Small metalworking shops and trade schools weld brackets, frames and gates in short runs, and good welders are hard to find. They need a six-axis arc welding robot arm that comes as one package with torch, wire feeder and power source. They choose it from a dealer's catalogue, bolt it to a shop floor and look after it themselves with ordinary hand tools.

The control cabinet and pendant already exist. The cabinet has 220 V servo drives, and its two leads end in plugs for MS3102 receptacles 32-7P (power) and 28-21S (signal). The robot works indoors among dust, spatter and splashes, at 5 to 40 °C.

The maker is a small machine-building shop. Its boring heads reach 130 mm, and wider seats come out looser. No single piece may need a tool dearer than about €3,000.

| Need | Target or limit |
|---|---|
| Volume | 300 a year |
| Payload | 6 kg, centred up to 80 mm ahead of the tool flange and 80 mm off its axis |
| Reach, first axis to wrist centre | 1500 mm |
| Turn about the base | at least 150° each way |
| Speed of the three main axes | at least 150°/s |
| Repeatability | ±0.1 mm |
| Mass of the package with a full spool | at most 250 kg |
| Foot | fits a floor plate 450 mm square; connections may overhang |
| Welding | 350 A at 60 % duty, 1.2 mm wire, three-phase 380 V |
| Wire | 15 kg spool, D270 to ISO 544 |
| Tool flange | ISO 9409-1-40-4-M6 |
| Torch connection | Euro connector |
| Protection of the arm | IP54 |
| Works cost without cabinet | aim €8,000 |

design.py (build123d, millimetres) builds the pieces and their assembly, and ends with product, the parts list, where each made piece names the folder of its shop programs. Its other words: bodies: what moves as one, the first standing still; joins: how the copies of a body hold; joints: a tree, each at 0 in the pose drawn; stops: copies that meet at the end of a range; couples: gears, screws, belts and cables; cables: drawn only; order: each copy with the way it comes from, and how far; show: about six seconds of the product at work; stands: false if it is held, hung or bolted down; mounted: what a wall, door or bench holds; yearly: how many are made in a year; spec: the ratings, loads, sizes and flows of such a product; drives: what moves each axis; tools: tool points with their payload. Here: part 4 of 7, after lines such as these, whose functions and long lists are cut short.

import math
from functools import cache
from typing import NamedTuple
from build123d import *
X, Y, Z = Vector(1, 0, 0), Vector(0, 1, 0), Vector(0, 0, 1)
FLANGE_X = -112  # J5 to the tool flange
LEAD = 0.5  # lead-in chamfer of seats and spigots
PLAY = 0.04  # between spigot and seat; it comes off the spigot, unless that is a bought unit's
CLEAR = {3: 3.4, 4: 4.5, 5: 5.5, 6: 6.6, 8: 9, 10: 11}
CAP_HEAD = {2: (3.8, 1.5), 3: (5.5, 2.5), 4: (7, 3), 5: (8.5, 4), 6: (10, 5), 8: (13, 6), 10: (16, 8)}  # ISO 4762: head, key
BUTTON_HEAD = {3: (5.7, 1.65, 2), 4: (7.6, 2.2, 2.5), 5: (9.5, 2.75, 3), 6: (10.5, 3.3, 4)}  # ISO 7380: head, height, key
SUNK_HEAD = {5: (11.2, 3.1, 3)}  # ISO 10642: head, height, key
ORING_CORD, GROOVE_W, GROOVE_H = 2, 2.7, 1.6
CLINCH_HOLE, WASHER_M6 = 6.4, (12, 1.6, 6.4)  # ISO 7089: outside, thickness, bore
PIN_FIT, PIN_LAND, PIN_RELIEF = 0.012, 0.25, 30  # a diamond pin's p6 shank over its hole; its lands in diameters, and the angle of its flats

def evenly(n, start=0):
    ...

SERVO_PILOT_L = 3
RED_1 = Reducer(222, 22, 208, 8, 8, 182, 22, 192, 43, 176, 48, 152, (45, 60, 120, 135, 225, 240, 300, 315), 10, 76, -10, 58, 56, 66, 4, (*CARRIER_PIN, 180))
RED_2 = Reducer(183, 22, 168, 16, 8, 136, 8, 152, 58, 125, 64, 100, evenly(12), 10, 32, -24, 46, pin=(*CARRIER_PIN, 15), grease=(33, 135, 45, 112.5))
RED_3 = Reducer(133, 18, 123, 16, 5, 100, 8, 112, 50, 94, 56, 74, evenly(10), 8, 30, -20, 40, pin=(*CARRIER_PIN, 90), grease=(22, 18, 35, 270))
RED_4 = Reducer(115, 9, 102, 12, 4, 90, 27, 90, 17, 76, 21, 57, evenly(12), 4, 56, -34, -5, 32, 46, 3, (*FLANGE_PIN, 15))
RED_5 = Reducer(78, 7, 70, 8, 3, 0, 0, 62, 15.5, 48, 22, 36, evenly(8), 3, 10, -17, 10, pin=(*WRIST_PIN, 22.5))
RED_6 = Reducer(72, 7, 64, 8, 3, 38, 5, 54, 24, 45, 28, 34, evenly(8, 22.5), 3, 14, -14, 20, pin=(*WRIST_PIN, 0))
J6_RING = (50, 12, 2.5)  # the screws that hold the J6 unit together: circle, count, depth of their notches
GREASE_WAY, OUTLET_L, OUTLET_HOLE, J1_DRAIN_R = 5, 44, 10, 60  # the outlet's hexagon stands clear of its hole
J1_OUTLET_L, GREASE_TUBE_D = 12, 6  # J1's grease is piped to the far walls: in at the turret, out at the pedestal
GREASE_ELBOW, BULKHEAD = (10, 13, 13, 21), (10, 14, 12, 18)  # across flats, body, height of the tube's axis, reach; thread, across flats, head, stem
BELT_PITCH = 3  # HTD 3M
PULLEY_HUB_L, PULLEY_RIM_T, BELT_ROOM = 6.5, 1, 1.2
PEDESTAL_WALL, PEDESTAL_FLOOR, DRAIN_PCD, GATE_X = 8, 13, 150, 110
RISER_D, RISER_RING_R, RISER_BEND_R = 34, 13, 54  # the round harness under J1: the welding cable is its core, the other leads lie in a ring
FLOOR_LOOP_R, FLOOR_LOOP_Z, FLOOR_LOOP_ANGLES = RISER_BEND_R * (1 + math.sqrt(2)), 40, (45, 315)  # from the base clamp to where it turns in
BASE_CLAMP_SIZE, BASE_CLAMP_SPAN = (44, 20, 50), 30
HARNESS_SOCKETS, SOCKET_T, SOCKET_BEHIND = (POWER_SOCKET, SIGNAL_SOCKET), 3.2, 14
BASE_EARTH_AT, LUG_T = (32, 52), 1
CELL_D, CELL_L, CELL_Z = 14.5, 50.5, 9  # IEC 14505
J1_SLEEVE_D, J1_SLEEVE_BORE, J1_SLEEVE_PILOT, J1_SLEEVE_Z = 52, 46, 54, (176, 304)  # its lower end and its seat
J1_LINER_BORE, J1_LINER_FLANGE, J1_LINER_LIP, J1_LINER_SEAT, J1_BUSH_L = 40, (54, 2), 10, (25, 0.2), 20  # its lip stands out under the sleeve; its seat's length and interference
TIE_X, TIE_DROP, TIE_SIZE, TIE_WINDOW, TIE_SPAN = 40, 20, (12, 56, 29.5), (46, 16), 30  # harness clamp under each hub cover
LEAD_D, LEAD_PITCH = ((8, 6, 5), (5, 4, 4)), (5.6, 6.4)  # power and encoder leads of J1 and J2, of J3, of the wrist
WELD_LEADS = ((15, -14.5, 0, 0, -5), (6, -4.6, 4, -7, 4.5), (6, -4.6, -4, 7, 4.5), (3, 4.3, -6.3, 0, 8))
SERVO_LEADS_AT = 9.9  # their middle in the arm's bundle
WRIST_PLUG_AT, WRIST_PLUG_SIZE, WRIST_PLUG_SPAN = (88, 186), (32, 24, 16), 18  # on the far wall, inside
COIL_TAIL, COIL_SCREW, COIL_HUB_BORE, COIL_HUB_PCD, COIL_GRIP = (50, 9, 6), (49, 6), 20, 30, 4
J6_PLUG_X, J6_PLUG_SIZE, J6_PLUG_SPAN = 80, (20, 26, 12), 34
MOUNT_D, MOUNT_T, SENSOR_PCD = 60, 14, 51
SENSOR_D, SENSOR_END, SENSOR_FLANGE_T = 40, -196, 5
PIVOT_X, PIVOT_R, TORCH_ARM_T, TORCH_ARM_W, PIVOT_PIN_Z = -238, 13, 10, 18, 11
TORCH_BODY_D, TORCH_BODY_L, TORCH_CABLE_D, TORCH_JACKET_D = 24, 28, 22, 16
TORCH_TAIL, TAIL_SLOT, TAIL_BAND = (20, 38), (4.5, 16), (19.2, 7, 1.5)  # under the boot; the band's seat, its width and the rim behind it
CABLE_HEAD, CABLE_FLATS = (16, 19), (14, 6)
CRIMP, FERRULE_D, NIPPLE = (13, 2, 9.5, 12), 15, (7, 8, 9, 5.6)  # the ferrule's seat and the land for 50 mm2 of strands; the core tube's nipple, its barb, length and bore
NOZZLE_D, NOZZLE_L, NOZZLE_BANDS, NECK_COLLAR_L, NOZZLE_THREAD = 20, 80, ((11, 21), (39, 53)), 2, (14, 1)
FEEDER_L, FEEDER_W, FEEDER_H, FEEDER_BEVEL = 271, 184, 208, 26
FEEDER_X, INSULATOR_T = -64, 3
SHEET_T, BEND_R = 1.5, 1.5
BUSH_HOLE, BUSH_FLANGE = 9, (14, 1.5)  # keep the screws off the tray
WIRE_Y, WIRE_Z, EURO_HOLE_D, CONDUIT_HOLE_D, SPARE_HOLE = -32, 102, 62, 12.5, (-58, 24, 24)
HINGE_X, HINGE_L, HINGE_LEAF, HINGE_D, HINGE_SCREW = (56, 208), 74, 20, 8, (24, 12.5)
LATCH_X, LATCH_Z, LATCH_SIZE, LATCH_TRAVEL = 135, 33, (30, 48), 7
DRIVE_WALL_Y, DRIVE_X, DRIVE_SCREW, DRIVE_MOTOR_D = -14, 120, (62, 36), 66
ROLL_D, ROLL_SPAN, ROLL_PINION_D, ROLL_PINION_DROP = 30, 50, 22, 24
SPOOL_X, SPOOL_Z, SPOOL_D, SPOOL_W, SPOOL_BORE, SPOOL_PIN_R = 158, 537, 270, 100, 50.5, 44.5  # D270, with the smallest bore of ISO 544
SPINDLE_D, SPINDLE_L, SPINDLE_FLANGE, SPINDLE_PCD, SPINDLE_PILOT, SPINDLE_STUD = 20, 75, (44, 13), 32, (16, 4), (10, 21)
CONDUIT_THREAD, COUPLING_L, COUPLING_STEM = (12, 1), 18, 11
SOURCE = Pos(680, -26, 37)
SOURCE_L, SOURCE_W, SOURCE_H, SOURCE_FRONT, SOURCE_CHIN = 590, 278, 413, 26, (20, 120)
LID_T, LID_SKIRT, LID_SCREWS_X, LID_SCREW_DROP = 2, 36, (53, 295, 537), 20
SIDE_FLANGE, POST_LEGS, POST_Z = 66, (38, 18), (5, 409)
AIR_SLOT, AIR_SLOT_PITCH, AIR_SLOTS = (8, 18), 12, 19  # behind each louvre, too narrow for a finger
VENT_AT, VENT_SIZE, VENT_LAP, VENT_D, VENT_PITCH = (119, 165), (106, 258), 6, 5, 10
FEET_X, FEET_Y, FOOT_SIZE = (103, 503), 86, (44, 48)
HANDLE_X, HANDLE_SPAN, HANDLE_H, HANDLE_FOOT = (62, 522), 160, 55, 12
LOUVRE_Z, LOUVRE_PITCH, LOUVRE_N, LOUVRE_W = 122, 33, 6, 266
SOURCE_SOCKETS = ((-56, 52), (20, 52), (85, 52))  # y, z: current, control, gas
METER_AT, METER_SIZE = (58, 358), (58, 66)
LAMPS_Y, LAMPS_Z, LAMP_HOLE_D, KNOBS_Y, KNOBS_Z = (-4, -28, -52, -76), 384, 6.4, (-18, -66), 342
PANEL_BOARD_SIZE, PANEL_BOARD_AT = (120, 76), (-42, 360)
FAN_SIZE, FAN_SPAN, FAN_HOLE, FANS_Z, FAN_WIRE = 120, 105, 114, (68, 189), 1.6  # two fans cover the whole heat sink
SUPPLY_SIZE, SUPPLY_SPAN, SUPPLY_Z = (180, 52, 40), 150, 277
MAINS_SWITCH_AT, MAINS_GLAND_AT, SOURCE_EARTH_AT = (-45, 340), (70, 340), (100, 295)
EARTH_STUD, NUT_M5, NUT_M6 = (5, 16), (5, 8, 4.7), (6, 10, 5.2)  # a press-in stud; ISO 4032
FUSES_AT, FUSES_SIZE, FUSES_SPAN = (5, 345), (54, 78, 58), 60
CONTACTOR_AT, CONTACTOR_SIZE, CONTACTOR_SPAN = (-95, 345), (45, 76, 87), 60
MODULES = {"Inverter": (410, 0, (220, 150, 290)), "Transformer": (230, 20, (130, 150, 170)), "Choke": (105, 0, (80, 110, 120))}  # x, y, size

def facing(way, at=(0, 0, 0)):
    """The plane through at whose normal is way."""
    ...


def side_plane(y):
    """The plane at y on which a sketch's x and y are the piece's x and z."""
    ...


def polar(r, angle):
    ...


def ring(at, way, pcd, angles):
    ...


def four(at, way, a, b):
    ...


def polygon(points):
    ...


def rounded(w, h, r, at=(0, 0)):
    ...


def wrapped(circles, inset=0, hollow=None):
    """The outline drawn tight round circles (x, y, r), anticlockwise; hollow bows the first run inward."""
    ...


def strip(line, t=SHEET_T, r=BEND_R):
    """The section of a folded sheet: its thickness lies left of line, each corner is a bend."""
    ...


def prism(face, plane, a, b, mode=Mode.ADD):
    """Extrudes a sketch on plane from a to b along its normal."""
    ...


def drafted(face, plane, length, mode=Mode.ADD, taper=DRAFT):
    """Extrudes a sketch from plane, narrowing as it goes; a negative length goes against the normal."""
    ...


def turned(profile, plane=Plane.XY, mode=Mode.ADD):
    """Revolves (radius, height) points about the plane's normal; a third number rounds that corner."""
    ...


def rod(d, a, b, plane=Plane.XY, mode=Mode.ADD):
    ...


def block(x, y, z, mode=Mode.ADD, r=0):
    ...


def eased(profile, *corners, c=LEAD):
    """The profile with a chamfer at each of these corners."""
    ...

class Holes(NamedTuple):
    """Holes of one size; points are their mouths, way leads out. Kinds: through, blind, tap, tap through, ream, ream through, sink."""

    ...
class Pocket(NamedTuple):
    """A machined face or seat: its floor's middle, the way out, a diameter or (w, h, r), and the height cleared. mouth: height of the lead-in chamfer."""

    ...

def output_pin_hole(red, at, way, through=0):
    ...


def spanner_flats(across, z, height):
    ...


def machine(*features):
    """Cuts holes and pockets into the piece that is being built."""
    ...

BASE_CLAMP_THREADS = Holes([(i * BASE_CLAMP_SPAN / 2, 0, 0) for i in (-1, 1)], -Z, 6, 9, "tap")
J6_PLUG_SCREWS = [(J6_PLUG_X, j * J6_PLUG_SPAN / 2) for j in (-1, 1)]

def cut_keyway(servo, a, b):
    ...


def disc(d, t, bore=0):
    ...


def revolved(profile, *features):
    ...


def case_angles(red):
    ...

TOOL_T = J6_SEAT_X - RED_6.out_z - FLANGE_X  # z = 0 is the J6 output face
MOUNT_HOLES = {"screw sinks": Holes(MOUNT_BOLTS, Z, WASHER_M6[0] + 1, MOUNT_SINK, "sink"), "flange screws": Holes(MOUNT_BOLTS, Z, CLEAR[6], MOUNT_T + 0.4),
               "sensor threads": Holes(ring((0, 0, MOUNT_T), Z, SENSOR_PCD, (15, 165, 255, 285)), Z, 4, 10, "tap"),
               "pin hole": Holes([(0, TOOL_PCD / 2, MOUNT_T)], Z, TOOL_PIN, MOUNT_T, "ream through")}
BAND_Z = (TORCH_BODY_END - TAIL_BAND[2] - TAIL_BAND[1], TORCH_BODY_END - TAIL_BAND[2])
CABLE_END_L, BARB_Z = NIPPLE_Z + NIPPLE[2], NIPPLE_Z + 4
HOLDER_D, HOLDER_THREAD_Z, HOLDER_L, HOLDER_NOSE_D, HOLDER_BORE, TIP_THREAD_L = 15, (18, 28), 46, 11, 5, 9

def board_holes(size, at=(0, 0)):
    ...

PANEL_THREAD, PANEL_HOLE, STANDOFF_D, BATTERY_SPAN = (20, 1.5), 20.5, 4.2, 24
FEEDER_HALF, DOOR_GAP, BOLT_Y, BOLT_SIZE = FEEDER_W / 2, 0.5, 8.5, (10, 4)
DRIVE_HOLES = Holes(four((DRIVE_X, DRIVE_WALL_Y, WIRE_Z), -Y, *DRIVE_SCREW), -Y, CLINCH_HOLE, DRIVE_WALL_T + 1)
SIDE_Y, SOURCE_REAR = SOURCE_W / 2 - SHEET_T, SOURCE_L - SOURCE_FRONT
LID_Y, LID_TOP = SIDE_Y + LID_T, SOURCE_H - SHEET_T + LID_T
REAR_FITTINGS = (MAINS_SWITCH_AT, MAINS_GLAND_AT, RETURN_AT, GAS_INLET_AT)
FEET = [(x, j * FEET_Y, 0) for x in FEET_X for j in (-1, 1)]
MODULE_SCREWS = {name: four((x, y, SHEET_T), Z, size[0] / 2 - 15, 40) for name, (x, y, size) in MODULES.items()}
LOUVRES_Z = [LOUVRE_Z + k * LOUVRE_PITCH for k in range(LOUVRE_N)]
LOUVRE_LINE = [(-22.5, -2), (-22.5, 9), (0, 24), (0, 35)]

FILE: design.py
FAN_SCREWS = [p for z in FANS_Z for p in four((SOURCE_REAR, 0, z), X, FAN_SPAN / 2, FAN_SPAN / 2)]
SUPPLY_SCREWS = [Vector(SOURCE_REAR, j * SUPPLY_SPAN / 2, SUPPLY_Z) for j in (-1, 1)]
FUSES_SCREWS = [Vector(SOURCE_REAR, FUSES_AT[0], FUSES_AT[1] + j * FUSES_SPAN / 2) for j in (-1, 1)]
CONTACTOR_SCREWS = [Vector(SOURCE_REAR, CONTACTOR_AT[0], CONTACTOR_AT[1] + j * CONTACTOR_SPAN / 2) for j in (-1, 1)]
HANDLE_SCREWS = [(x, j * HANDLE_SPAN / 2, SOURCE_H - SHEET_T) for x in HANDLE_X for j in (-1, 1)]


def lid_screws(j):
    return [(x, j * LID_Y, SOURCE_H - LID_SCREW_DROP) for x in LID_SCREWS_X]


def make_source_chassis():
    top, half = SOURCE_H - SHEET_T, SIDE_Y - SHEET_T - BEND_R
    with BuildPart() as chassis:
        prism(strip([(SOURCE_FRONT, top), (SOURCE_FRONT, SHEET_T), (SOURCE_REAR, SHEET_T), (SOURCE_REAR, top)]), side_plane(0), -half, half)
        with BuildSketch(Plane.YZ.offset(SOURCE_FRONT - 1)):  # front: air slots, sockets, controls
            with Locations(*[(0, z + 13) for z in LOUVRES_Z]):
                with GridLocations(AIR_SLOT_PITCH, 1, AIR_SLOTS, 1):
                    SlotOverall(*AIR_SLOT[::-1], rotation=90)
            with Locations(*SOURCE_SOCKETS, *[(y, KNOBS_Z) for y in KNOBS_Y]):
                Circle(PANEL_HOLE / 2)
            with Locations(*[(y, LAMPS_Z) for y in LAMPS_Y]):
                Circle(LAMP_HOLE_D / 2)
            with Locations(*board_holes(PANEL_BOARD_SIZE, PANEL_BOARD_AT)):
                Circle(STANDOFF_D / 2)
            with Locations(METER_AT):
                Rectangle(METER_SIZE[0] - 3.8, METER_SIZE[1] - 3.8)
        with BuildSketch(Plane.YZ.offset(SOURCE_REAR - 3)):  # rear: fans, mains, weld return, gas
            with Locations(*[(0, z) for z in FANS_Z]):
                Circle(FAN_HOLE / 2)
            with Locations(*[(p.Y, p.Z) for p in FAN_SCREWS + SUPPLY_SCREWS + FUSES_SCREWS + CONTACTOR_SCREWS]):
                Circle(CLEAR[4] / 2)
            with Locations(*REAR_FITTINGS):
                Circle(PANEL_HOLE / 2)
            with Locations(SOURCE_EARTH_AT):
                Circle(EARTH_STUD[0] / 2)
        extrude(amount=4, mode=Mode.SUBTRACT)
        machine(Holes(FEET, -Z, CLEAR[8], 4), Holes(sum(MODULE_SCREWS.values(), []), -Z, CLEAR[5], 2))
    return chassis.part


@cache
def make_corner_post():
    """Stiffens an end panel and ties it to side and lid; it fits either way up."""
    (side, end), middle, half = POST_LEGS, sum(POST_Z) / 2, (POST_Z[1] - POST_Z[0]) / 2
    with BuildPart() as post:
        prism(strip([(0, end), (0, 0), (side, 0)]), Plane.XY, -half, half)
        machine(Holes([(LID_SCREWS_X[0] - SOURCE_FRONT - SHEET_T, 0, j * (SOURCE_H - LID_SCREW_DROP - middle)) for j in (-1, 1)], -Y, CLINCH_HOLE, 2))
    return post.part


@cache
def make_source_near_side():
    (chin_x, chin_z), top = SOURCE_CHIN, SOURCE_H - SHEET_T - LID_T - 0.2
    with BuildPart() as side:
        prism(strip([(-SIDE_Y, top), (-SIDE_Y, 0), (SIDE_FLANGE - SIDE_Y, 0)]), Plane.YZ, 0, SOURCE_L)
        prism(polygon([(-1, -1), (chin_x, -1), (chin_x, 8), (0, chin_z), (-1, chin_z)]), side_plane(0), 0, SOURCE_W, Mode.SUBTRACT)
        machine(Holes(FEET[::2], -Z, CLEAR[8], 2), Holes(lid_screws(-1)[::2], -Y, CLEAR[5], 4), Holes(lid_screws(-1)[1:2], -Y, CLINCH_HOLE, 4))
        prism(rounded(VENT_SIZE[0] - 2 * VENT_LAP, VENT_SIZE[1] - 2 * VENT_LAP, 2, VENT_AT), side_plane(-SIDE_Y), -2, 1, Mode.SUBTRACT)
    return side.part


@cache
def make_vent_panel():
    """Perforated, and spot-welded over the window in each side."""
    rows, columns = int((VENT_SIZE[1] - 3 * VENT_LAP) / (0.866 * VENT_PITCH)) + 1, int((VENT_SIZE[0] - 3 * VENT_LAP) / VENT_PITCH) + 1
    with BuildPart() as panel:
        with BuildSketch():
            RectangleRounded(*VENT_SIZE, 2)
            with Locations(*[((i - (columns - 1 - k % 2) / 2) * VENT_PITCH, round(0.866 * VENT_PITCH * (k - (rows - 1) / 2), 2)) for k in range(rows) for i in range(columns - k % 2)]):
                Circle(VENT_D / 2, mode=Mode.SUBTRACT)
        extrude(amount=SHEET_T)
    return panel.part


def make_source_far_side():
    with BuildPart() as side:
        add(mirror(make_source_near_side(), Plane.XZ, mode=Mode.PRIVATE))
    return side.part


def make_source_lid():
    low = SOURCE_H - LID_SKIRT
    with BuildPart() as lid:
        prism(strip([(LID_Y, low), (LID_Y, LID_TOP), (-LID_Y, LID_TOP), (-LID_Y, low)], LID_T, LID_T), Plane.YZ, 0, SOURCE_L)
        machine(Holes(lid_screws(-1), -Y, CLEAR[5], 3), Holes(lid_screws(1), Y, CLEAR[5], 3), Holes(HANDLE_SCREWS, -Z, CLEAR[6], 3))
    return lid.part


def make_louvre():
    with BuildPart() as louvre:
        prism(strip(LOUVRE_LINE), side_plane(0), -LOUVRE_W / 2, LOUVRE_W / 2)
    return louvre.part


# ---------------------------------------------------------------- servos; z = 0 is the flange, the shaft points to +z, the plugs to +y
def servo_section(s, notched=True):
    with BuildSketch() as sketch:
        Rectangle(s.side, s.side)
        Circle(min(s.pcd / 2 + 1.2 * s.screw, 0.67 * s.side), mode=Mode.INTERSECT)
        if notched:
            with PolarLocations(s.pcd / 2 + 0.3 * s.screw, 4, 45):
                Circle(CAP_HEAD[s.screw][0] / 2 + 0.3 * s.screw + 0.6, mode=Mode.SUBTRACT)
    return sketch.faces().sort_by(SortBy.AREA)[-1]


def servo_holes(s):
    return Holes(ring((0, 0, 0), Z, s.pcd, evenly(4, 45)), Z, s.screw if s.tapped else CLEAR[s.screw], s.flange_t, "through")


def servo_plugs(s):
    """Middles of the power plug and the encoder plug, and their width."""
    return (0, s.side / 2 + s.plug_h / 2, 0.16 * s.side - s.stator_l), (0, 0.36 * s.side + s.plug_h / 2, -s.stator_l - s.brake_l - s.encoder_l / 2), 0.26 * s.side


def plug(at, width, height):
    block((-width / 2, width / 2), (at[1] - height / 2 - 3, at[1] + height / 2), (at[2] - 0.4 * width, at[2] + 0.4 * width))


@cache
def make_servo_stator(s):
    with BuildPart() as stator:
        prism(servo_section(s, False), Plane.XY, -s.flange_t, 0)
        prism(servo_section(s), Plane.XY, -s.stator_l, -s.flange_t)
        turned(eased([(0, 0), (s.pilot_d / 2 - 0.01, 0), (s.pilot_d / 2 - 0.01, SERVO_PILOT_L), (0, SERVO_PILOT_L)], 2))
        plug(servo_plugs(s)[0], servo_plugs(s)[2], s.plug_h)
        rod(s.shaft_d + 4.1, -s.stator_l, SERVO_PILOT_L, mode=Mode.SUBTRACT)
        rod(0.55 * s.side + 1, 9 - s.stator_l, -13, mode=Mode.SUBTRACT)
        machine(servo_holes(s))
    return stator.part


@cache
def make_servo_brake(s):
    with BuildPart() as brake:
        prism(servo_section(s), Plane.XY, -s.stator_l - s.brake_l, -s.stator_l)
        rod(s.shaft_d + 1, -s.stator_l - s.brake_l, -s.stator_l, mode=Mode.SUBTRACT)
        rod(0.6 * s.side + 1, -s.stator_l - 9, -s.stator_l - 4, mode=Mode.SUBTRACT)  # room of the friction disc
    return brake.part


@cache
def make_servo_encoder(s):
    top, r = -s.stator_l - s.brake_l, 0.36 * s.side
    with BuildPart() as encoder:
        turned([(0, top - s.encoder_l), (r, top - s.encoder_l, 3), (r, top), (r - 3, top), (r - 3, top - 7), (0, top - 7)])
        plug(servo_plugs(s)[1], 0.8 * servo_plugs(s)[2], s.plug_h)
    return encoder.part


def shaft_thread(s):
    return Holes([(0, 0, s.shaft_l)], Z, s.end_screw, 2.7 * s.end_screw, "tap")


@cache
def make_servo_rotor(s):
    r, collar, drum, brake, code = s.shaft_d / 2, s.shaft_d / 2 + 2, 0.275 * s.side, -s.stator_l - 4.5, -s.stator_l - s.brake_l - 3
    with BuildPart() as rotor:
        turned([(0, code - 2), (0.22 * s.side, code - 2), (0.22 * s.side, code), (r, code), (r, brake - 4), (0.3 * s.side, brake - 4), (0.3 * s.side, brake), (r, brake), (r, 1 - s.stator_l), (collar, 1 - s.stator_l),
                (collar, 10 - s.stator_l), (drum, 10 - s.stator_l), (drum, -14), (collar, -14), (collar, SERVO_PILOT_L + 1), (r, SERVO_PILOT_L + 1), (r, s.shaft_l - LEAD), (r - LEAD, s.shaft_l), (0, s.shaft_l)])
        prism(rounded(s.key, s.shaft_l - 12, s.key / 2, (0, s.shaft_l / 2 + 3)), Plane.YZ, r - 1.5, r + 0.4 * s.key)  # its key
        machine(shaft_thread(s))
    return rotor.part


# ---------------------------------------------------------------- reducers; z = 0 is the flange's input side, the output looks to +z
J1_SEAL = (J1_SLEEVE_D, 68, 8)


def cycloidal(red):
    return red in (RED_1, RED_2, RED_3)


def case_floor(red):
    return 3 if red is RED_5 else -12 if red is RED_1 else 2


def out_threads(red):
    return Holes(ring((0, 0, red.out_z), Z, red.out_pcd, red.out_angles), Z, red.out_screw, min(2.2 * red.out_screw, 20), "tap")


def in_threads(red):
    top = red is RED_1
    return Holes(ring((0, 0, red.in_to if top else red.in_from), Z, red.in_pcd, evenly(6)), Z if top else -Z, red.in_screw, 2.5 * red.in_screw, "tap")


def face_ring_r(red):
    """The O-ring lies inside the screws, so that no grease reaches their holes."""
    return (red.out_pcd - red.out_screw) / 2 - 4


J1_DRAIN = Holes([(0, J1_DRAIN_R, -RED_1.pilot_l)], -Z, 6, RED_1.pilot_l + case_floor(RED_1), "tap through")
J6_RING_THREADS = Holes(ring((0, 0, RED_6.body_l - J6_RING[2]), Z, J6_RING[0], evenly(J6_RING[1], 15)), Z, 2, 7, "tap")
CASE_THREADS = {RED_1: J1_DRAIN, RED_6: J6_RING_THREADS}


@cache
def make_reducer_case(red):
    flange, body, pilot = red.flange_d / 2, red.body_d / 2 - 0.01, red.pilot_d / 2 - 0.01
    low = eased([(0, -red.pilot_l), (pilot, -red.pilot_l), (pilot, 0)], 1) if red.pilot_l else [(0, 0)]
    with BuildPart() as case:
        turned(low + [(flange, 0), (flange, red.flange_t), (body, red.flange_t), (body, red.body_l - LEAD), (body - LEAD, red.body_l), (0, red.body_l)])
        rod(red.out_d + 0.1, case_floor(red), red.body_l, mode=Mode.SUBTRACT)
        rod(J1_SEAL[1] if red is RED_1 else red.in_d + 0.1, -red.pilot_l, red.body_l, mode=Mode.SUBTRACT)
        if cycloidal(red):  # groove of the pilot's O-ring
            turned([(pilot - GROOVE_H, -4 - GROOVE_W / 2), (pilot + 1, -4 - GROOVE_W / 2), (pilot + 1, -4 + GROOVE_W / 2), (pilot - GROOVE_H, -4 + GROOVE_W / 2)], mode=Mode.SUBTRACT)
        machine(Holes(ring((0, 0, red.flange_t), Z, red.pcd, case_angles(red)), Z, CLEAR[red.screw], red.flange_t))
        if red.grease:
            machine(Holes([(*polar(*red.grease[2:]), -red.pilot_l)], -Z, GREASE_WAY, red.pilot_l + case_floor(red)))
        if red is RED_6:
            with BuildSketch(Plane.XY.offset(red.body_l)):
                with PolarLocations(J6_RING[0] / 2 + 1, J6_RING[1], 15):
                    SlotOverall(6.2, 4.2)
            extrude(amount=-J6_RING[2], mode=Mode.SUBTRACT)
        if red in CASE_THREADS:
            machine(CASE_THREADS[red])
    return case.part


@cache
def make_reducer_output(red):
    r, low = red.out_d / 2, case_floor(red) + 0.1
    with BuildPart() as output:
        turned(eased([(0, low), (r, low), (r, red.out_z), (0, red.out_z)], 2))
        rod(red.bore or 0.75 * red.in_d, low, red.out_z, mode=Mode.SUBTRACT)
        if red.in_to > low:
            rod(red.in_d + 0.1, low, red.in_to + 0.1, mode=Mode.SUBTRACT)
        if cycloidal(red):  # groove of the face's O-ring
            a, b = face_ring_r(red) - GROOVE_W / 2, face_ring_r(red) + GROOVE_W / 2
            turned([(a, red.out_z - GROOVE_H), (b, red.out_z - GROOVE_H), (b, red.out_z + 1), (a, red.out_z + 1)], mode=Mode.SUBTRACT)
        machine(out_threads(red), output_pin_hole(red, (0, 0, red.out_z), Z))
        if red.grease:
            machine(Holes([(*polar(*red.grease[:2]), red.out_z)], Z, GREASE_WAY, red.out_z - low))
    return output.part


END_WEB = {RED_2: 11, RED_3: 9, RED_6: 5}  # between the motor's shaft and its end screw


@cache
def make_reducer_input(red, adapter=None):
    top = case_floor(red) - 0.1 if red is RED_4 else red.in_to
    with BuildPart() as shaft:
        turned(eased([(0, red.in_from), (red.in_d / 2, red.in_from), (red.in_d / 2, top), (0, top)], 1, 2))
        if red.bore:
            rod(red.bore, red.in_from, top, mode=Mode.SUBTRACT)
            machine(in_threads(red))
        if adapter:
            s, end = adapter.servo, adapter.servo.shaft_l - adapter.length
            rod(s.shaft_d + 0.02, red.in_from, end, mode=Mode.SUBTRACT)
            cut_keyway(s, red.in_from, end)
            rod(CLEAR[s.end_screw], end, top, mode=Mode.SUBTRACT)
            rod(CAP_HEAD[s.end_screw][0] + 1, end + END_WEB[red], top, mode=Mode.SUBTRACT)
        if red is RED_5:  # flat for the pulley's set screw
            block((red.in_d / 2 - 0.5, red.in_d), (-5, 5), (red.in_from, -1), Mode.SUBTRACT)
    return shaft.part


@cache
def make_o_ring(r, cord=ORING_CORD):
    with BuildPart() as o_ring:
        Torus(r, cord / 2)
    return o_ring.part


def make_pilot_ring(red):
    return make_o_ring(red.pilot_d / 2 - GROOVE_H + ORING_CORD / 2)


@cache
def make_lip_seal(bore, d, w):
    a, b = bore / 2, d / 2
    return revolved([(a + 1, 0), (b, 0), (b, w), (b - 1.2, w), (b - 1.2, 1.5), (a + 2, 1.5), (a + 2, w - 1), (a + 0.8, w - 1), (a - 0.1, w - 2.2), (a + 1, w - 4)])


def make_inner_ring(bearing):
    bore, d, w = bearing
    return disc(bore + (d - bore) / 3, w, bore)


def make_outer_ring(bearing):
    bore, d, w = bearing
    race, seal = bore / 2 + (d - bore) / 6 + 0.05, d / 2 - (d - bore) / 6
    return revolved([(race, 0.3), (seal, 0.3), (seal, 0), (d / 2, 0), (d / 2, w), (seal, w), (seal, w - 0.3), (race, w - 0.3)])


# ---------------------------------------------------------------- belts and pulleys, HTD 3M
LAND, TOOTH_H, BELT_BACK = 0.38, 1.15, 0.8  # inside the pitch line, below the land, outside the pitch line


def pitch_r(teeth):
    return teeth * BELT_PITCH / (2 * math.pi)


def pulley_hub_r(teeth, bore):
    return bore / 2 + 6


def pulley_thread(teeth, bore):
    """The set screw's hole, on +x over the key or flat."""
    return Holes([(pulley_hub_r(teeth, bore), 0, PULLEY_HUB_L / 2)], X, 4, 7, "through")


@cache
def make_pulley(teeth, bore, belt_w, servo=None):
    """A motor's pulley has flanges; the large one has none, so that the belt slides onto it."""
    r, low = pitch_r(teeth) - LAND, PULLEY_HUB_L + PULLEY_RIM_T * bool(servo)
    top, hub = PULLEY_HUB_L + PULLEY_RIM_T * (1 if servo else 2) + belt_w + BELT_ROOM, pulley_hub_r(teeth, bore)
    with BuildPart() as pulley:
        rod(2 * hub, 0, PULLEY_HUB_L)
        rod(2 * r, PULLEY_HUB_L, top)
        with BuildSketch(Plane.XY.offset(low)):
            with PolarLocations(r - 0.3, teeth):
                Circle(1)
        extrude(amount=top - low, mode=Mode.SUBTRACT)
        for z in (PULLEY_HUB_L, top) if servo else ():
            rod(2 * r + 4, z, z + PULLEY_RIM_T)
        rod(bore + 0.02, 0, top + PULLEY_RIM_T, mode=Mode.SUBTRACT)
        if servo:
            cut_keyway(servo, 0, top + PULLEY_RIM_T)
        machine(pulley_thread(teeth, bore))
    return pulley.part


@cache
def make_belt(teeth, belt_teeth, width, centres):
    """Round the large pulley at the origin and the small one on +x; a tooth sits at -x."""
    r1, r2 = map(pitch_r, teeth)
    lean = math.asin((r1 - r2) / centres)
    wrap, run = r1 * (math.pi / 2 + lean), centres * math.cos(lean)

    def point(s, out):
        side, s = math.copysign(1, s), abs(s)
        if s > belt_teeth * BELT_PITCH / 2:
            side, s = -side, belt_teeth * BELT_PITCH - s
        if s < wrap:
            return -(r1 + out) * math.cos(s / r1), side * (r1 + out) * math.sin(s / r1)
        if s < wrap + run:
            return (r1 + out) * math.sin(lean) + (s - wrap) * math.cos(lean), side * ((r1 + out) * math.cos(lean) - (s - wrap) * math.sin(lean))
        a = math.pi / 2 - lean - (s - wrap - run) / r2
        return centres + (r2 + out) * math.cos(a), side * (r2 + out) * math.sin(a)

    tooth = ((-0.9, -LAND), (-0.45, -LAND - TOOTH_H), (0.45, -LAND - TOOTH_H), (0.9, -LAND))
    with BuildPart() as belt:
        back = wrapped([(0, 0, r1 + BELT_BACK), (centres, 0, r2 + BELT_BACK)]).outer_wire()
        inside = Wire.make_polygon([(*point(k * BELT_PITCH + u, out), 0) for k in range(belt_teeth) for u, out in tooth])
        prism(Face(back, [inside]), Plane.XY, 0, width)
    return belt.part


# ---------------------------------------------------------------- fasteners and small fittings
def hexagon(across):
    return polygon([polar(across / math.sqrt(3), a) for a in evenly(6)])


@cache
def make_screw(standard, d, length):
    shank = [(0, -length), (0.39 * d, -length), (d / 2, 0.12 * d - length), (d / 2, 0)]
    if standard == "ISO4762":
        (head, key), h = CAP_HEAD[d], d
        top = [(head / 2, 0), (head / 2, 0.9 * h), (0.45 * head, h), (0, h)]
    elif standard == "ISO10642":
        (head, sunk, key), h = SUNK_HEAD[d], 0
        shank[-1], top = (d / 2, -sunk), [(head / 2, 0), (0, 0)]
    else:
        head, h, key = BUTTON_HEAD[d]
        top = [(head / 2, 0), (head / 2, 0.15 * h), (0.42 * head, 0.6 * h), (0.3 * head, h), (0, h)]
    with BuildPart() as screw:
        turned(shank + top)
        prism(hexagon(key), Plane.XY, 0.45 * h if h else -0.4 * d, h, Mode.SUBTRACT)
    return screw.part


@cache
def make_set_screw():
    with BuildPart() as screw:
        turned([(0, -5), (1.3, -5), (2, -4.3), (2, 0), (0, 0)])
        prism(hexagon(2), Plane.XY, -2, 0, Mode.SUBTRACT)
    return screw.part


@cache
def make_nut(d, across, h):
    with BuildPart() as nut:
        prism(hexagon(across), Plane.XY, 0, h)
        rod(d, 0, h, mode=Mode.SUBTRACT)
    return nut.part


def make_pin(d, length):
    return revolved(eased([(0, 0), (d / 2, 0), (d / 2, length), (0, length)], 1, 2))


@cache
def make_diamond_pin(d, length):
    """The shank stands above z = 0. The head below bears only with two lands on the y axis, and has room along x."""
    shank, head, half, land = (d + PIN_FIT) / 2, (d - PLAY) / 2, length / 2, PIN_LAND * d / 2
    flank = math.sqrt(head**2 - land**2)
    tip = land + flank * math.tan(math.radians(PIN_RELIEF))
    with BuildPart() as pin:
        turned(eased([(0, -half), (head, -half), (head, 0), (0, 0)], 1))
        prism(polygon([(tip, 0), (0, flank * tip / (tip - land)), (-tip, 0), (0, -flank * tip / (tip - land))]), Plane.XY, -half, 0, Mode.INTERSECT)
        turned(eased([(0, 0), (shank, 0), (shank, half), (0, half)], 2))
    return pin.part


def make_clinch_nut():
    return revolved([(2.5, -0.9), (CLINCH_HOLE / 2, -0.9), (CLINCH_HOLE / 2, 0), (4.35, 0), (4.35, 2), (2.5, 2)])


def make_standoff(length):
    return disc(STANDOFF_D, length, 3)

@cache
def make_grease_nipple(d):
    with BuildPart() as nipple:
        turned([(0, -5.5), (d / 2, -5.5), (d / 2, 3), (2.2, 4), (2.2, 6), (3.25, 7.5), (2, 10), (0, 10)])
        prism(hexagon(d + 1), Plane.XY, 0, 3)
    return nipple.part


@cache
def make_grease_outlet(length):
    with BuildPart() as outlet:
        turned([(0, -6), (3, -6), (3, 0), (4, 0), (4, length - 1), (3, length), (0, length)])
        prism(hexagon(8), Plane.XY, length - 7, length - 1)
        rod(3, -6, length - 4, mode=Mode.SUBTRACT)
    return outlet.part


@cache
def make_grease_elbow():
    """The tube leaves along x. Stud and swivel are drawn as one"""
    across, body, height, reach = GREASE_ELBOW
    tube = facing(X, (0, 0, height))
    with BuildPart() as elbow:
        turned([(0, -5), (3, -5), (3, 4), (body / 2, 4), (body / 2, height + body / 2, 2), (0, height + body / 2)])
        prism(hexagon(across), Plane.XY, 0, 4)
        rod(body - 2, 0, reach, tube)
        rod(3, -5, height + 1, mode=Mode.SUBTRACT)
        rod(GREASE_TUBE_D, 0, reach, tube, Mode.SUBTRACT)
    return elbow.part


BULKHEAD_THREAD = Holes([(0, 0, BULKHEAD[2])], Z, 6, 8, "tap")


@cache
def make_grease_bulkhead():
    """Screws into a wall from outside; the tube plugs into its stem."""
    d, across, head, stem = BULKHEAD
    with BuildPart() as bulkhead:
        turned([(0, -stem), (d / 2 - 1, -stem), (d / 2 - 1, 6 - stem), (d / 2, 7 - stem), (d / 2, 0), (0, 0)])
        prism(hexagon(across), Plane.XY, 0, head)
        rod(3, -stem, head, mode=Mode.SUBTRACT)
        rod(GREASE_TUBE_D, -stem, -4, mode=Mode.SUBTRACT)
        machine(BULKHEAD_THREAD)
    return bulkhead.part


def make_lock_nut():
    with BuildPart() as nut:
        prism(hexagon(16), Plane.XY, 0, 8.4)
        turned([(0, 8.4), (7.5, 8.4), (6.4, 11.4), (0, 11.4)])
        rod(SPINDLE_STUD[0], 0, 11.4, mode=Mode.SUBTRACT)
    return nut.part


def make_earth_stud():
    d, length = EARTH_STUD
    return revolved([(0, 0), (d / 2, 0), (d / 2, length - 0.6), (d / 2 - 0.6, length), (0, length)])


@cache
def make_conduit_coupling():
    """z = 0 is the face that it stands on; the conduit plugs into its end."""
    with BuildPart() as coupling:
        turned([(0, -COUPLING_STEM), (CONDUIT_THREAD[0] / 2, -COUPLING_STEM), (CONDUIT_THREAD[0] / 2, 0), (7.5, 0), (7.5, COUPLING_L - 2), (6, COUPLING_L), (0, COUPLING_L)])
        prism(hexagon(17), Plane.XY, 0, 5)
        rod(2, -COUPLING_STEM, COUPLING_L, mode=Mode.SUBTRACT)
    return coupling.part


def make_breather():
    return revolved([(0, -5), (3, -5), (3, 0), (4.5, 0), (4.5, 4), (2.5, 6), (2.5, 27), (0, 27)])


@cache
def make_grommet(hole, wall):
    r, lip = hole / 2, hole / 2 + (2.5 if hole > 20 else 1)
    return revolved([(r - 2.5, -wall - 1.5), (lip, -wall - 1.5), (lip, -wall), (r, -wall), (r, 0), (lip, 0), (lip, 1.5), (r - 2.5, 1.5)])


def servo_lead(k, n):
    """The n-th power (k = 0) or encoder lead (k = 1) that goes up the arm: its diameter, and its place across and above their middle."""
    return LEAD_D[k][min(n + 1, 2)], LEAD_PITCH[0] * (n - 1.5), LEAD_PITCH[1] * (0.5 - k)


HARNESS_LEADS = [(d, a + SERVO_LEADS_AT, b) for d, a, b in (servo_lead(k, n) for k in (0, 1) for n in range(4))] + [lead[:3] for lead in WELD_LEADS]
FEEDER_LEADS = [(d, x, y) for d, _, _, x, y in WELD_LEADS]


def make_lead_grommet(hole, wall, leads):
    with BuildPart() as grommet:
        add(make_grommet(hole, wall))
        with BuildSketch(Plane.XY.offset(-1.5)):  # membrane that grips each lead
            Circle(hole / 2 - 2)
            for d, x, y in leads:
                with Locations((x, y)):
                    Circle(d / 2, mode=Mode.SUBTRACT)
        extrude(amount=3)
    return grommet.part


TIE_THREADS = Holes([(0, j * TIE_SPAN / 2, 0) for j in (-1, 1)], Z, 4, 9.5, "tap")


def make_harness_clamp():
    """Its two halves are drawn as one"""
    with BuildPart() as clamp:
        prism(rounded(*TIE_SIZE[:2], 2), Plane.XY, -TIE_SIZE[2], 0)
        prism(rounded(*TIE_WINDOW, 4, (0, -TIE_DROP)), Plane.YZ, -TIE_SIZE[0], TIE_SIZE[0], Mode.SUBTRACT)
        machine(TIE_THREADS)
    return clamp.part


def make_base_clamp():
    """Its two halves are drawn as one"""
    with BuildPart() as clamp:
        prism(rounded(*BASE_CLAMP_SIZE[:2], 3), Plane.XY, 0, BASE_CLAMP_SIZE[2])
        rod(RISER_D, -BASE_CLAMP_SIZE[1], BASE_CLAMP_SIZE[1], facing(Y, (0, 0, FLOOR_LOOP_Z - PEDESTAL_FLOOR)), Mode.SUBTRACT)
        machine(BASE_CLAMP_THREADS)
    return clamp.part


def make_harness_bush():
    """Wrapped round the harness and pushed into the liner, it makes the harness turn with the turret"""
    return disc(J1_LINER_BORE + 0.8, J1_BUSH_L, RISER_D)


def make_j6_connector():
    """It holds the round leads at one end and the flat ones at the other. Socket and plug are drawn as one"""
    length, width, height = J6_PLUG_SIZE
    with BuildPart() as connector:
        prism(rounded(length, width, 1.5), Plane.XY, 0, height)
        prism(rounded(8, J6_PLUG_SPAN + 8, 4), Plane.XY, 0, COIL_GRIP)
        machine(Holes([(0, y, COIL_GRIP) for _, y in J6_PLUG_SCREWS], Z, CLEAR[3], COIL_GRIP))
    return connector.part


WRIST_PLUG_THREADS = Holes([(i * WRIST_PLUG_SPAN / 2, 0, 0) for i in (-1, 1)], -Z, 3, 6, "tap")


def make_wrist_connector():
    """Socket and plug are drawn as one"""
    w, h, depth = WRIST_PLUG_SIZE
    with BuildPart() as connector:
        prism(rounded(w, h, 2), Plane.XY, 0, depth - 5)
        prism(rounded(w - 4, h - 4, 2), Plane.XY, depth - 5, depth)
        machine(WRIST_PLUG_THREADS)
    return connector.part


def make_bush():
    (d, t), r, low = BUSH_FLANGE, BUSH_HOLE / 2 - 0.1, 0.5 - SHEET_T - INSULATOR_T
    return revolved([(3.1, low), (r, low), (r, 0), (d / 2, 0), (d / 2, t), (3.1, t)])


LUG_END = (0, 18, 2.5)


def make_earth_lug():
    with BuildPart() as lug:
        prism(wrapped([(0, 0, 5), (0, 12, 2)]), Plane.XY, 0, LUG_T)
        rod(4.6, 10, LUG_END[1], facing(Y, (0, 0, LUG_END[2])))
        rod(5.3, 0, LUG_T, mode=Mode.SUBTRACT)
    return lug.part


@cache
def make_panel_fitting(d, h, hollow=0):
    """Sockets, switch, gland and potentiometers are all drawn round, with an M20 x 1.5 stem through the panel at z = 0"""
    r = PANEL_THREAD[0] / 2
    return revolved([(hollow / 2, -14), (r, -14), (r, 0), (d / 2, 0), (d / 2, 0.6 * h), (0.4 * d, h), (hollow / 2, h)])


def make_knob():
    with BuildPart() as knob:
        turned([(0, -10), (2.95, -10), (2.95, 4.5), (12, 4.5), (10.5, 22, 2), (0, 22)])
        block((-1, 1), (4, 13), (4.5, 20))
    return knob.part


def make_harness_socket(s):
    t, r = SOCKET_T, s.thread_d / 2
    with BuildPart() as socket:
        prism(rounded(s.flange, s.flange, 4), Plane.XY, 0, t)
        turned([(0, -SOCKET_BEHIND), (s.barrel_d / 2, -SOCKET_BEHIND), (s.barrel_d / 2, t), (r, t), (r, t + 19), (r - 3, t + 19), (r - 3, t + 5), (0, t + 5)])
        block((-1.5, 1.5), (r - 5, r - 2), (t + 5, t + 19))  # key
        machine(Holes(four((0, 0, t), Z, s.span / 2, s.span / 2), Z, CLEAR[s.screw], t))
    return socket.part


CELL_HOLDER_W = CELL_D + 3


def make_cell():
    return revolved([(0, 0), (CELL_D / 2, 0), (CELL_D / 2, CELL_L - 1.5), (2.5, CELL_L - 1.5), (2.5, CELL_L), (0, CELL_L)])


def make_cell_holder():
    with BuildPart() as holder:
        prism(rounded(BATTERY_SPAN + 8, 20, 2), Plane.XY, 0, 3)
        prism(rounded(CELL_HOLDER_W, CELL_L + 4.5, 1), Plane.XY, 0, CELL_Z + 2.5)  # its walls spring over the cell
        rod(CELL_D + 0.04, -CELL_L / 2, CELL_L / 2, facing(Y, (0, 0, CELL_Z)), Mode.SUBTRACT)
        machine(Holes([(i * BATTERY_SPAN / 2, 0, 3) for i in (-1, 1)], Z, CLEAR[3], 3))
    return holder.part


def barbs(w, z, ramp):
    for i in (-1, 1):
        prism(polygon([(i * (w / 2 - 1), z), (i * (w / 2 + 0.5), z), (i * (w / 2 - 1), z + ramp)]), side_plane(0), -6, 6)


def make_meter():
    with BuildPart() as meter:
        prism(rounded(*METER_SIZE, 1.5), Plane.XY, 0, 1.5)
        prism(rounded(METER_SIZE[0] - 4, METER_SIZE[1] - 4, 0), Plane.XY, -20, 0)
        barbs(METER_SIZE[0] - 4, -SHEET_T, -7)
        with BuildSketch(Plane.XY.offset(1.5)):  # windows for amps and volts
            with GridLocations(1, 30, 1, 2):
                Rectangle(METER_SIZE[0] - 12, 22)
        extrude(amount=-0.6, mode=Mode.SUBTRACT)
    return meter.part


LATCH_PAD = (20, 29)


def make_latch_housing():
    with BuildPart() as housing:
        prism(rounded(*LATCH_SIZE, 0), Plane.XY, -12.5, 2.5)
        prism(rounded(LATCH_SIZE[0] + 5, LATCH_SIZE[1] + 5, 2), Plane.XY, -SHEET_T - 1.5, -SHEET_T)
        barbs(LATCH_SIZE[0], 0, 2.5)
        prism(rounded(LATCH_PAD[0] + 0.4, LATCH_PAD[1] + LATCH_TRAVEL, 0), Plane.XY, -11, 3, Mode.SUBTRACT)
        block((-BOLT_SIZE[0] / 2 - 0.2, BOLT_SIZE[0] / 2 + 0.2), (-LATCH_SIZE[1], 0), (-BOLT_Y - BOLT_SIZE[1] / 2 - 0.2, -BOLT_Y + BOLT_SIZE[1] / 2 + 0.2), Mode.SUBTRACT)
    return housing.part


def make_latch_slide():
    with BuildPart() as slide:
        prism(rounded(*LATCH_PAD, 0, (0, -LATCH_TRAVEL / 2)), Plane.XY, -10.8, 0.5)
        prism(rounded(LATCH_PAD[0] - 4, 10, 2, (0, 4)), Plane.XY, -7, 1, Mode.SUBTRACT)
        block((-BOLT_SIZE[0] / 2, BOLT_SIZE[0] / 2), (-LATCH_Z - 2, 0), (-BOLT_Y - BOLT_SIZE[1] / 2, -BOLT_Y + BOLT_SIZE[1] / 2))
    return slide.part


@cache
def make_hinge_leaf(j):
    """The fixed leaf (j = 1, with the pin) or the door's leaf (j = -1); the pin lies along x."""
    r, third = HINGE_D / 2, HINGE_L / 6
    with BuildPart() as leaf:
        block((-HINGE_L / 2, HINGE_L / 2), sorted((j * (r + 0.3), j * HINGE_LEAF)), (-r, 0))
        for a, b in ((-HINGE_L / 2, -third - 0.1), (third + 0.1, HINGE_L / 2)) if j > 0 else ((-third, third),):
            rod(HINGE_D - 0.4, a, b, facing(X))
            block((a, b), sorted((0, j * (r + 1))), (0.3 - r, 0))
        rod(4 if j > 0 else 4.1, -HINGE_L / 2, HINGE_L / 2, facing(X), Mode.ADD if j > 0 else Mode.SUBTRACT)
        with Locations(*[(i * HINGE_SCREW[0], j * HINGE_SCREW[1], 0) for i in (-1, 1)]):
            CounterSinkHole(CLEAR[5] / 2, SUNK_HEAD[5][0] / 2, r, 90)
    return leaf.part


# ---------------------------------------------------------------- welding units
SENSOR_X = FLANGE_X - MOUNT_T
SENSOR_THREAD = Holes([(PIVOT_X, 0, 0)], -Y, 8, 10, "through")
SENSOR_RING, SENSOR_SWITCH, SENSOR_STUB = (42, 22), (18, 35, 26), (8, 10, 21)  # diameter, length; width, height at rear and front; diameter, length, height


def make_shock_sensor():
    """In the wrist's coordinates."""
    with BuildPart() as sensor:
        flange = SENSOR_X - SENSOR_FLANGE_T
        turned([(0, PIVOT_X + PIVOT_R + 1), (10, PIVOT_X + PIVOT_R + 1), (10, SENSOR_END - 8), (SENSOR_D / 2 - 4, SENSOR_END - 3), (SENSOR_D / 2, SENSOR_END), (SENSOR_D / 2, flange),
                (MOUNT_D / 2, flange), (MOUNT_D / 2, SENSOR_X), (10 - PLAY, SENSOR_X), (10 - PLAY, SENSOR_X + 2.5), (0, SENSOR_X + 2.5)], facing(X))
        prism(wrapped([(PIVOT_X, 0, PIVOT_R + 2), (PIVOT_X + 18, 0, 8)]), side_plane(0), -10, 0)
        rod(SENSOR_RING[0], flange - SENSOR_RING[1], flange, facing(X))
        (w, rear, front), nose = SENSOR_SWITCH, SENSOR_END + 4
        prism(polygon([(SENSOR_X, 16), (SENSOR_X, rear), (flange - 14, rear), (nose, front), (nose, 16)]), side_plane(0), -w / 2, w / 2)  # its switch
        rod(SENSOR_STUB[0], nose - SENSOR_STUB[1], nose, facing(X, (0, 0, SENSOR_STUB[2])))
        machine(SENSOR_THREAD, Holes([(PIVOT_X, 0, PIVOT_PIN_Z)], -Y, 4, 8))
        machine(Holes([(J6_PLANE * Pos(0, 0, RED_6.out_z + TOOL_T + SENSOR_FLANGE_T) * Pos(p)).position for p in MOUNT_HOLES["sensor threads"].points], -X, CLEAR[4], SENSOR_FLANGE_T))
    return sensor.part


NOZZLE_BUSH = (17.4, HOLDER_D + 0.4, HOLDER_THREAD_Z[0] - 2, HOLDER_THREAD_Z[1])  # outside, bore, start and end of its thread


def make_nozzle():
    r, (bush, *_, end) = NOZZLE_D / 2, NOZZLE_BUSH
    bands = [p for a, b in NOZZLE_BANDS for p in ((r, a), (r - 0.4, a), (r - 0.4, b), (r, b))]
    return revolved([(bush / 2, 0), (r, 0), *bands, (r, NOZZLE_L - 14), (r - 2.5, NOZZLE_L), (r - 3.7, NOZZLE_L), (r - 2, NOZZLE_L - 14), (r - 2, end), (bush / 2, end)])


def make_nozzle_bush():
    (d, bore, start, end), thread = NOZZLE_BUSH, NOZZLE_THREAD[0] / 2
    return revolved([(bore / 2, 0), (d / 2, 0), (d / 2, end), (thread, end), (thread, start), (bore / 2, start)])


def make_torch_boot():
    """Grips the torch body's tail ahead of the band."""
    (d, length), grip = TORCH_TAIL, BAND_Z[0] - TORCH_BODY_L - 1
    return revolved([(d / 2 - 0.3, 0), (TORCH_CABLE_D / 2, 0), (TORCH_CABLE_D / 2, length), (d / 2 + 0.3, length), (d / 2 + 0.3, grip), (d / 2 - 0.3, grip)])


def make_band_clamp():
    return disc(TORCH_TAIL[0], TAIL_BAND[1], TAIL_BAND[0])


def make_ferrule():
    return disc(FERRULE_D, CABLE_END_L - CABLE_HEAD[1], CRIMP[0])


def make_contact_tip():
    end = NOZZLE_L - HOLDER_L - 2
    return revolved([(0.65, 1 - TIP_THREAD_L), (3, 1 - TIP_THREAD_L), (3, 0), (4, 0), (4, end - 6), (2, end), (0.65, end)], *spanner_flats(7, 2, 7))


EURO_THREAD = (34, 2)


def make_wire_drive():
    """In the feeder's coordinates."""
    face, line = DRIVE_WALL_Y - 8, facing(X, (0, WIRE_Y, WIRE_Z))
    with BuildPart() as drive:
        prism(rounded(150, 96, 8, (DRIVE_X, WIRE_Z)), side_plane(DRIVE_WALL_Y), 0, 8)
        turned([(0, 0), (DRIVE_MOTOR_D / 2, 0), (DRIVE_MOTOR_D / 2, 30), (28, 32), (28, 92, 4), (0, 92)], facing(Y, (DRIVE_X, DRIVE_WALL_Y, WIRE_Z)))  # gearbox and motor
        for x, w in ((DRIVE_X - 62, 22), (DRIVE_X, 14), (DRIVE_X + 62, 22)):  # wire guides
            block((x - w / 2, x + w / 2), (WIRE_Y - 9, face + 1), (WIRE_Z - 7, WIRE_Z + 7))
        turned([(0, 4), (EURO_THREAD[0] / 2, 4), (EURO_THREAD[0] / 2, 18), (7, 22), (7, DRIVE_X - 70), (0, DRIVE_X - 70)], line)  # Euro socket
        rod(9, DRIVE_X + 70, FEEDER_L - 12, line)
        for i in (-1, 1):  # pressure rolls on their arms, under the tension knob
            x = DRIVE_X + i * ROLL_SPAN / 2
            rod(ROLL_D, -1, face - WIRE_Y + 6, facing(-Y, (x, face, WIRE_Z + ROLL_D / 2 + 0.5)))
            rod(8.1, -8, 1, facing(-Y, (x, face, WIRE_Z - ROLL_D / 2 - 0.5)), Mode.SUBTRACT)
        rod(8.1, -8, 1, facing(-Y, (DRIVE_X, face, WIRE_Z - ROLL_PINION_DROP)), Mode.SUBTRACT)
        block((DRIVE_X - 48, DRIVE_X + 48), (WIRE_Y - 8, face + 1), (WIRE_Z + 33, WIRE_Z + 45))
        turned([(0, 0), (4, 0), (4, 14), (9, 14), (9, 42), (0, 42)], Plane.XY.shift_origin((DRIVE_X, WIRE_Y, 0)).offset(WIRE_Z + 44))
        rod(2, 0, FEEDER_L, line, Mode.SUBTRACT)
        machine(Holes([p - Y * 8 for p in DRIVE_HOLES.points], -Y, CLEAR[5], 8))
    return drive.part


def make_feed_roll():
    """z = 0 is the wire's line."""
    r, face = ROLL_D / 2, WIRE_Y - DRIVE_WALL_Y + 8
    with BuildPart() as roll:
        turned([(0, face - 7), (4, face - 7), (4, face + 0.2), (r, face + 0.2), (r, -0.6), (r - 0.6, 0), (r, 0.6), (r, 6), (0, 6)])
        prism(hexagon(16), Plane.XY, 6, 14)
    return roll.part


def make_roll_pinion():
    face = WIRE_Y - DRIVE_WALL_Y + 8
    return revolved([(0, face - 7), (4, face - 7), (4, face + 0.2), (ROLL_PINION_D / 2, face + 0.2), (ROLL_PINION_D / 2, -3), (0, -3)])


def make_euro_plug():
    r = EURO_THREAD[0] / 2
    with BuildPart() as plug:
        turned([(1, 0), (r, 0), (r, -12), (22, -12), (22, 18, 3), (14, 26), (12, 34), (1, 34)])
        with BuildSketch(Plane.XY.offset(-12)):  # flutes of the union nut
            with PolarLocations(24, 8, 22.5):
                Circle(4)
        extrude(amount=36, mode=Mode.SUBTRACT)
        rod(8, 8, 32, facing(Y, (0, 0, 25)))  # gland for a trigger lead
    return plug.part


VALVE_THREADS = Holes([(i * 12, 0, 0) for i in (-1, 1)], -Z, 4, 8, "tap")


def make_gas_valve():
    with BuildPart() as valve:
        block((-17, 17), (-12, 12), (0, 24), r=2)
        rod(30, 24, 58)
        rod(8, -28, 28, facing(X, (0, 0, 16)))
        rod(4, -28, 28, facing(X, (0, 0, 16)), Mode.SUBTRACT)
        machine(VALVE_THREADS)
    return valve.part


def make_spool():
    r, drum, w = SPOOL_D / 2, 76, SPOOL_W
    with BuildPart() as spool:
        turned([(SPOOL_BORE / 2, 0), (r, 0), (r, 6), (r - 18, 6), (r - 18, w - 6), (r, w - 6), (r, w), (drum - 4, w), (drum - 4, 6), (SPOOL_BORE / 2 + 5, 6), (SPOOL_BORE / 2 + 5, w), (SPOOL_BORE / 2, w)])
        with BuildSketch(Plane.XY.offset(6)):  # spokes
            with PolarLocations((SPOOL_BORE / 2 + drum) / 2, 6):
                Rectangle(drum - SPOOL_BORE / 2 - 4, 4)
        extrude(amount=w - 12)
        with BuildSketch(Plane.XY.offset(w - 2)):  # seams between the flange's fields
            with PolarLocations((drum + r) / 2 + 1, 20):
                Rectangle(r - drum - 6, 2.5)
        extrude(amount=2, mode=Mode.SUBTRACT)
        machine(Holes(ring((0, 0, 0), Z, 2 * SPOOL_PIN_R + 12, (30, 150, 210, 330)), -Z, 24, 6), Holes([(0, SPOOL_PIN_R, 0)], -Z, 10, 6))
    return spool.part


HANDLE_HOLES = Holes([(0, j * HANDLE_SPAN / 2, HANDLE_FOOT) for j in (-1, 1)], Z, CLEAR[6], HANDLE_FOOT)


def make_handle():
    half = HANDLE_SPAN / 2
    with BuildPart() as handle:
        with BuildSketch(Plane.YZ):
            Polygon((-half - 16, 0), (half + 16, 0), (half - 12, HANDLE_H), (12 - half, HANDLE_H), align=None)
            Polygon((16 - half, -1), (half - 16, -1), (half - 28, HANDLE_H - 15), (28 - half, HANDLE_H - 15), align=None, mode=Mode.SUBTRACT)
        extrude(amount=14, both=True)
        fillet(handle.edges().filter_by(Axis.X).filter_by_position(Axis.Z, 10, HANDLE_H + 1), 10)
        fillet(handle.edges().filter_by_position(Axis.Z, 1, HANDLE_H + 1).filter_by(lambda edge: abs(edge.center().X) > 13), 4)
        machine(HANDLE_HOLES, *[Pocket(p, Z, 12, HANDLE_H) for p in HANDLE_HOLES.points])  # the screws' wells
    return handle.part


def make_foot():
    h = SOURCE.position.Z
    with BuildPart() as foot:
        drafted(rounded(*FOOT_SIZE, 5), Plane.XY, -h, taper=2)
        fillet(foot.faces().sort_by(Axis.Z)[0].edges(), 2)
        rod(8, 0, 14)
    return foot.part


def module_threads(name):
    return Holes(four((0, 0, 0), Z, MODULES[name][2][0] / 2 - 15, 40), -Z, 5, 10, "tap")


def make_inverter():
    length, width, height = MODULES["Inverter"][2]
    with BuildPart() as module:
        block((-length / 2, length / 2), (-width / 2, width / 2), (0, 220))
        with BuildSketch(Plane.YZ):  # heat sink, in the fans' stream
            with Locations((0, 120)):
                with GridLocations(14, 1, 10, 1):
                    Rectangle(10, 180)
        extrude(amount=length, both=True, mode=Mode.SUBTRACT)
        with Locations((0, 0, 220)):
            with GridLocations(70, 90, 2, 2):  # link capacitors
                Cylinder(25, height - 220, align=(Align.CENTER, Align.CENTER, Align.MIN))
            with GridLocations(170, 1, 2, 1):  # rectifier and switches
                Box(34, 100, 30, align=(Align.CENTER, Align.CENTER, Align.MIN))
        machine(module_threads("Inverter"))
    return module.part


def make_wound_core(name):
    length, width, height = MODULES[name][2]
    with BuildPart() as unit:
        block((-length / 2, length / 2), (-width / 2, width / 2), (0, 16))
        block((-length / 4, length / 4), (-width / 2, width / 2), (16, height))
        block((-length / 2, length / 2), (-width / 3, width / 3), (0.3 * height, 0.8 * height), r=length / 4)
        machine(module_threads(name))
    return unit.part


SUPPLY_THREADS = Holes([(i * SUPPLY_SPAN / 2, 0, 0) for i in (-1, 1)], -Z, 4, 8, "tap")


def make_supply():
    w, h, depth = SUPPLY_SIZE
    with BuildPart() as supply:
        prism(rounded(w, h, 1.5), Plane.XY, 0, depth)
        with BuildSketch(Plane.XY.offset(depth)):  # air slots
            with GridLocations(8, 1, 11, 1):
                SlotOverall(h - 20, 3, rotation=90)
        extrude(amount=-2, mode=Mode.SUBTRACT)
        machine(SUPPLY_THREADS)
    return supply.part


FUSES_THREADS = Holes([(0, j * FUSES_SPAN / 2, 0) for j in (-1, 1)], -Z, 4, 10, "tap")


def make_fuse_holder():
    w, h, depth = FUSES_SIZE
    with BuildPart() as holder:
        prism(rounded(w, h, 1), Plane.XY, 0, depth - 18)
        with BuildSketch():  # a fuse carrier for each phase
            with GridLocations(w / 3, 1, 3, 1):
                Rectangle(w / 3 - 2, 44)
        extrude(amount=depth)
        machine(FUSES_THREADS)
    return holder.part


CONTACTOR_THREADS = Holes([(0, j * CONTACTOR_SPAN / 2, 0) for j in (-1, 1)], -Z, 4, 10, "tap")


def make_contactor():
    w, h, depth = CONTACTOR_SIZE
    with BuildPart() as contactor:
        prism(rounded(w, h, 1), Plane.XY, 0, depth - 18)
        prism(rounded(w, h - 32, 1), Plane.XY, depth - 18, depth)
        machine(CONTACTOR_THREADS)
    return contactor.part


FAN_THREADS = Holes(four((0, 0, 0), Z, FAN_SPAN / 2, FAN_SPAN / 2), -Z, 4, 10, "tap")


def make_fan():
    with BuildPart() as fan:
        prism(rounded(FAN_SIZE, FAN_SIZE, 6), Plane.XY, 0, 38)
        rod(FAN_SIZE - 4, 0, 38, mode=Mode.SUBTRACT)
        rod(48, 2, 36)
        with BuildSketch(Plane.XY.offset(32)):
            with PolarLocations(40, 4):
                Rectangle(38, 5)
        extrude(amount=4)
        with PolarLocations(38, 7):
            with Locations((0, 0, 17)):
                Box(34, 30, 1.5, rotation=(40, 0, 0))
        machine(FAN_THREADS)
    return fan.part
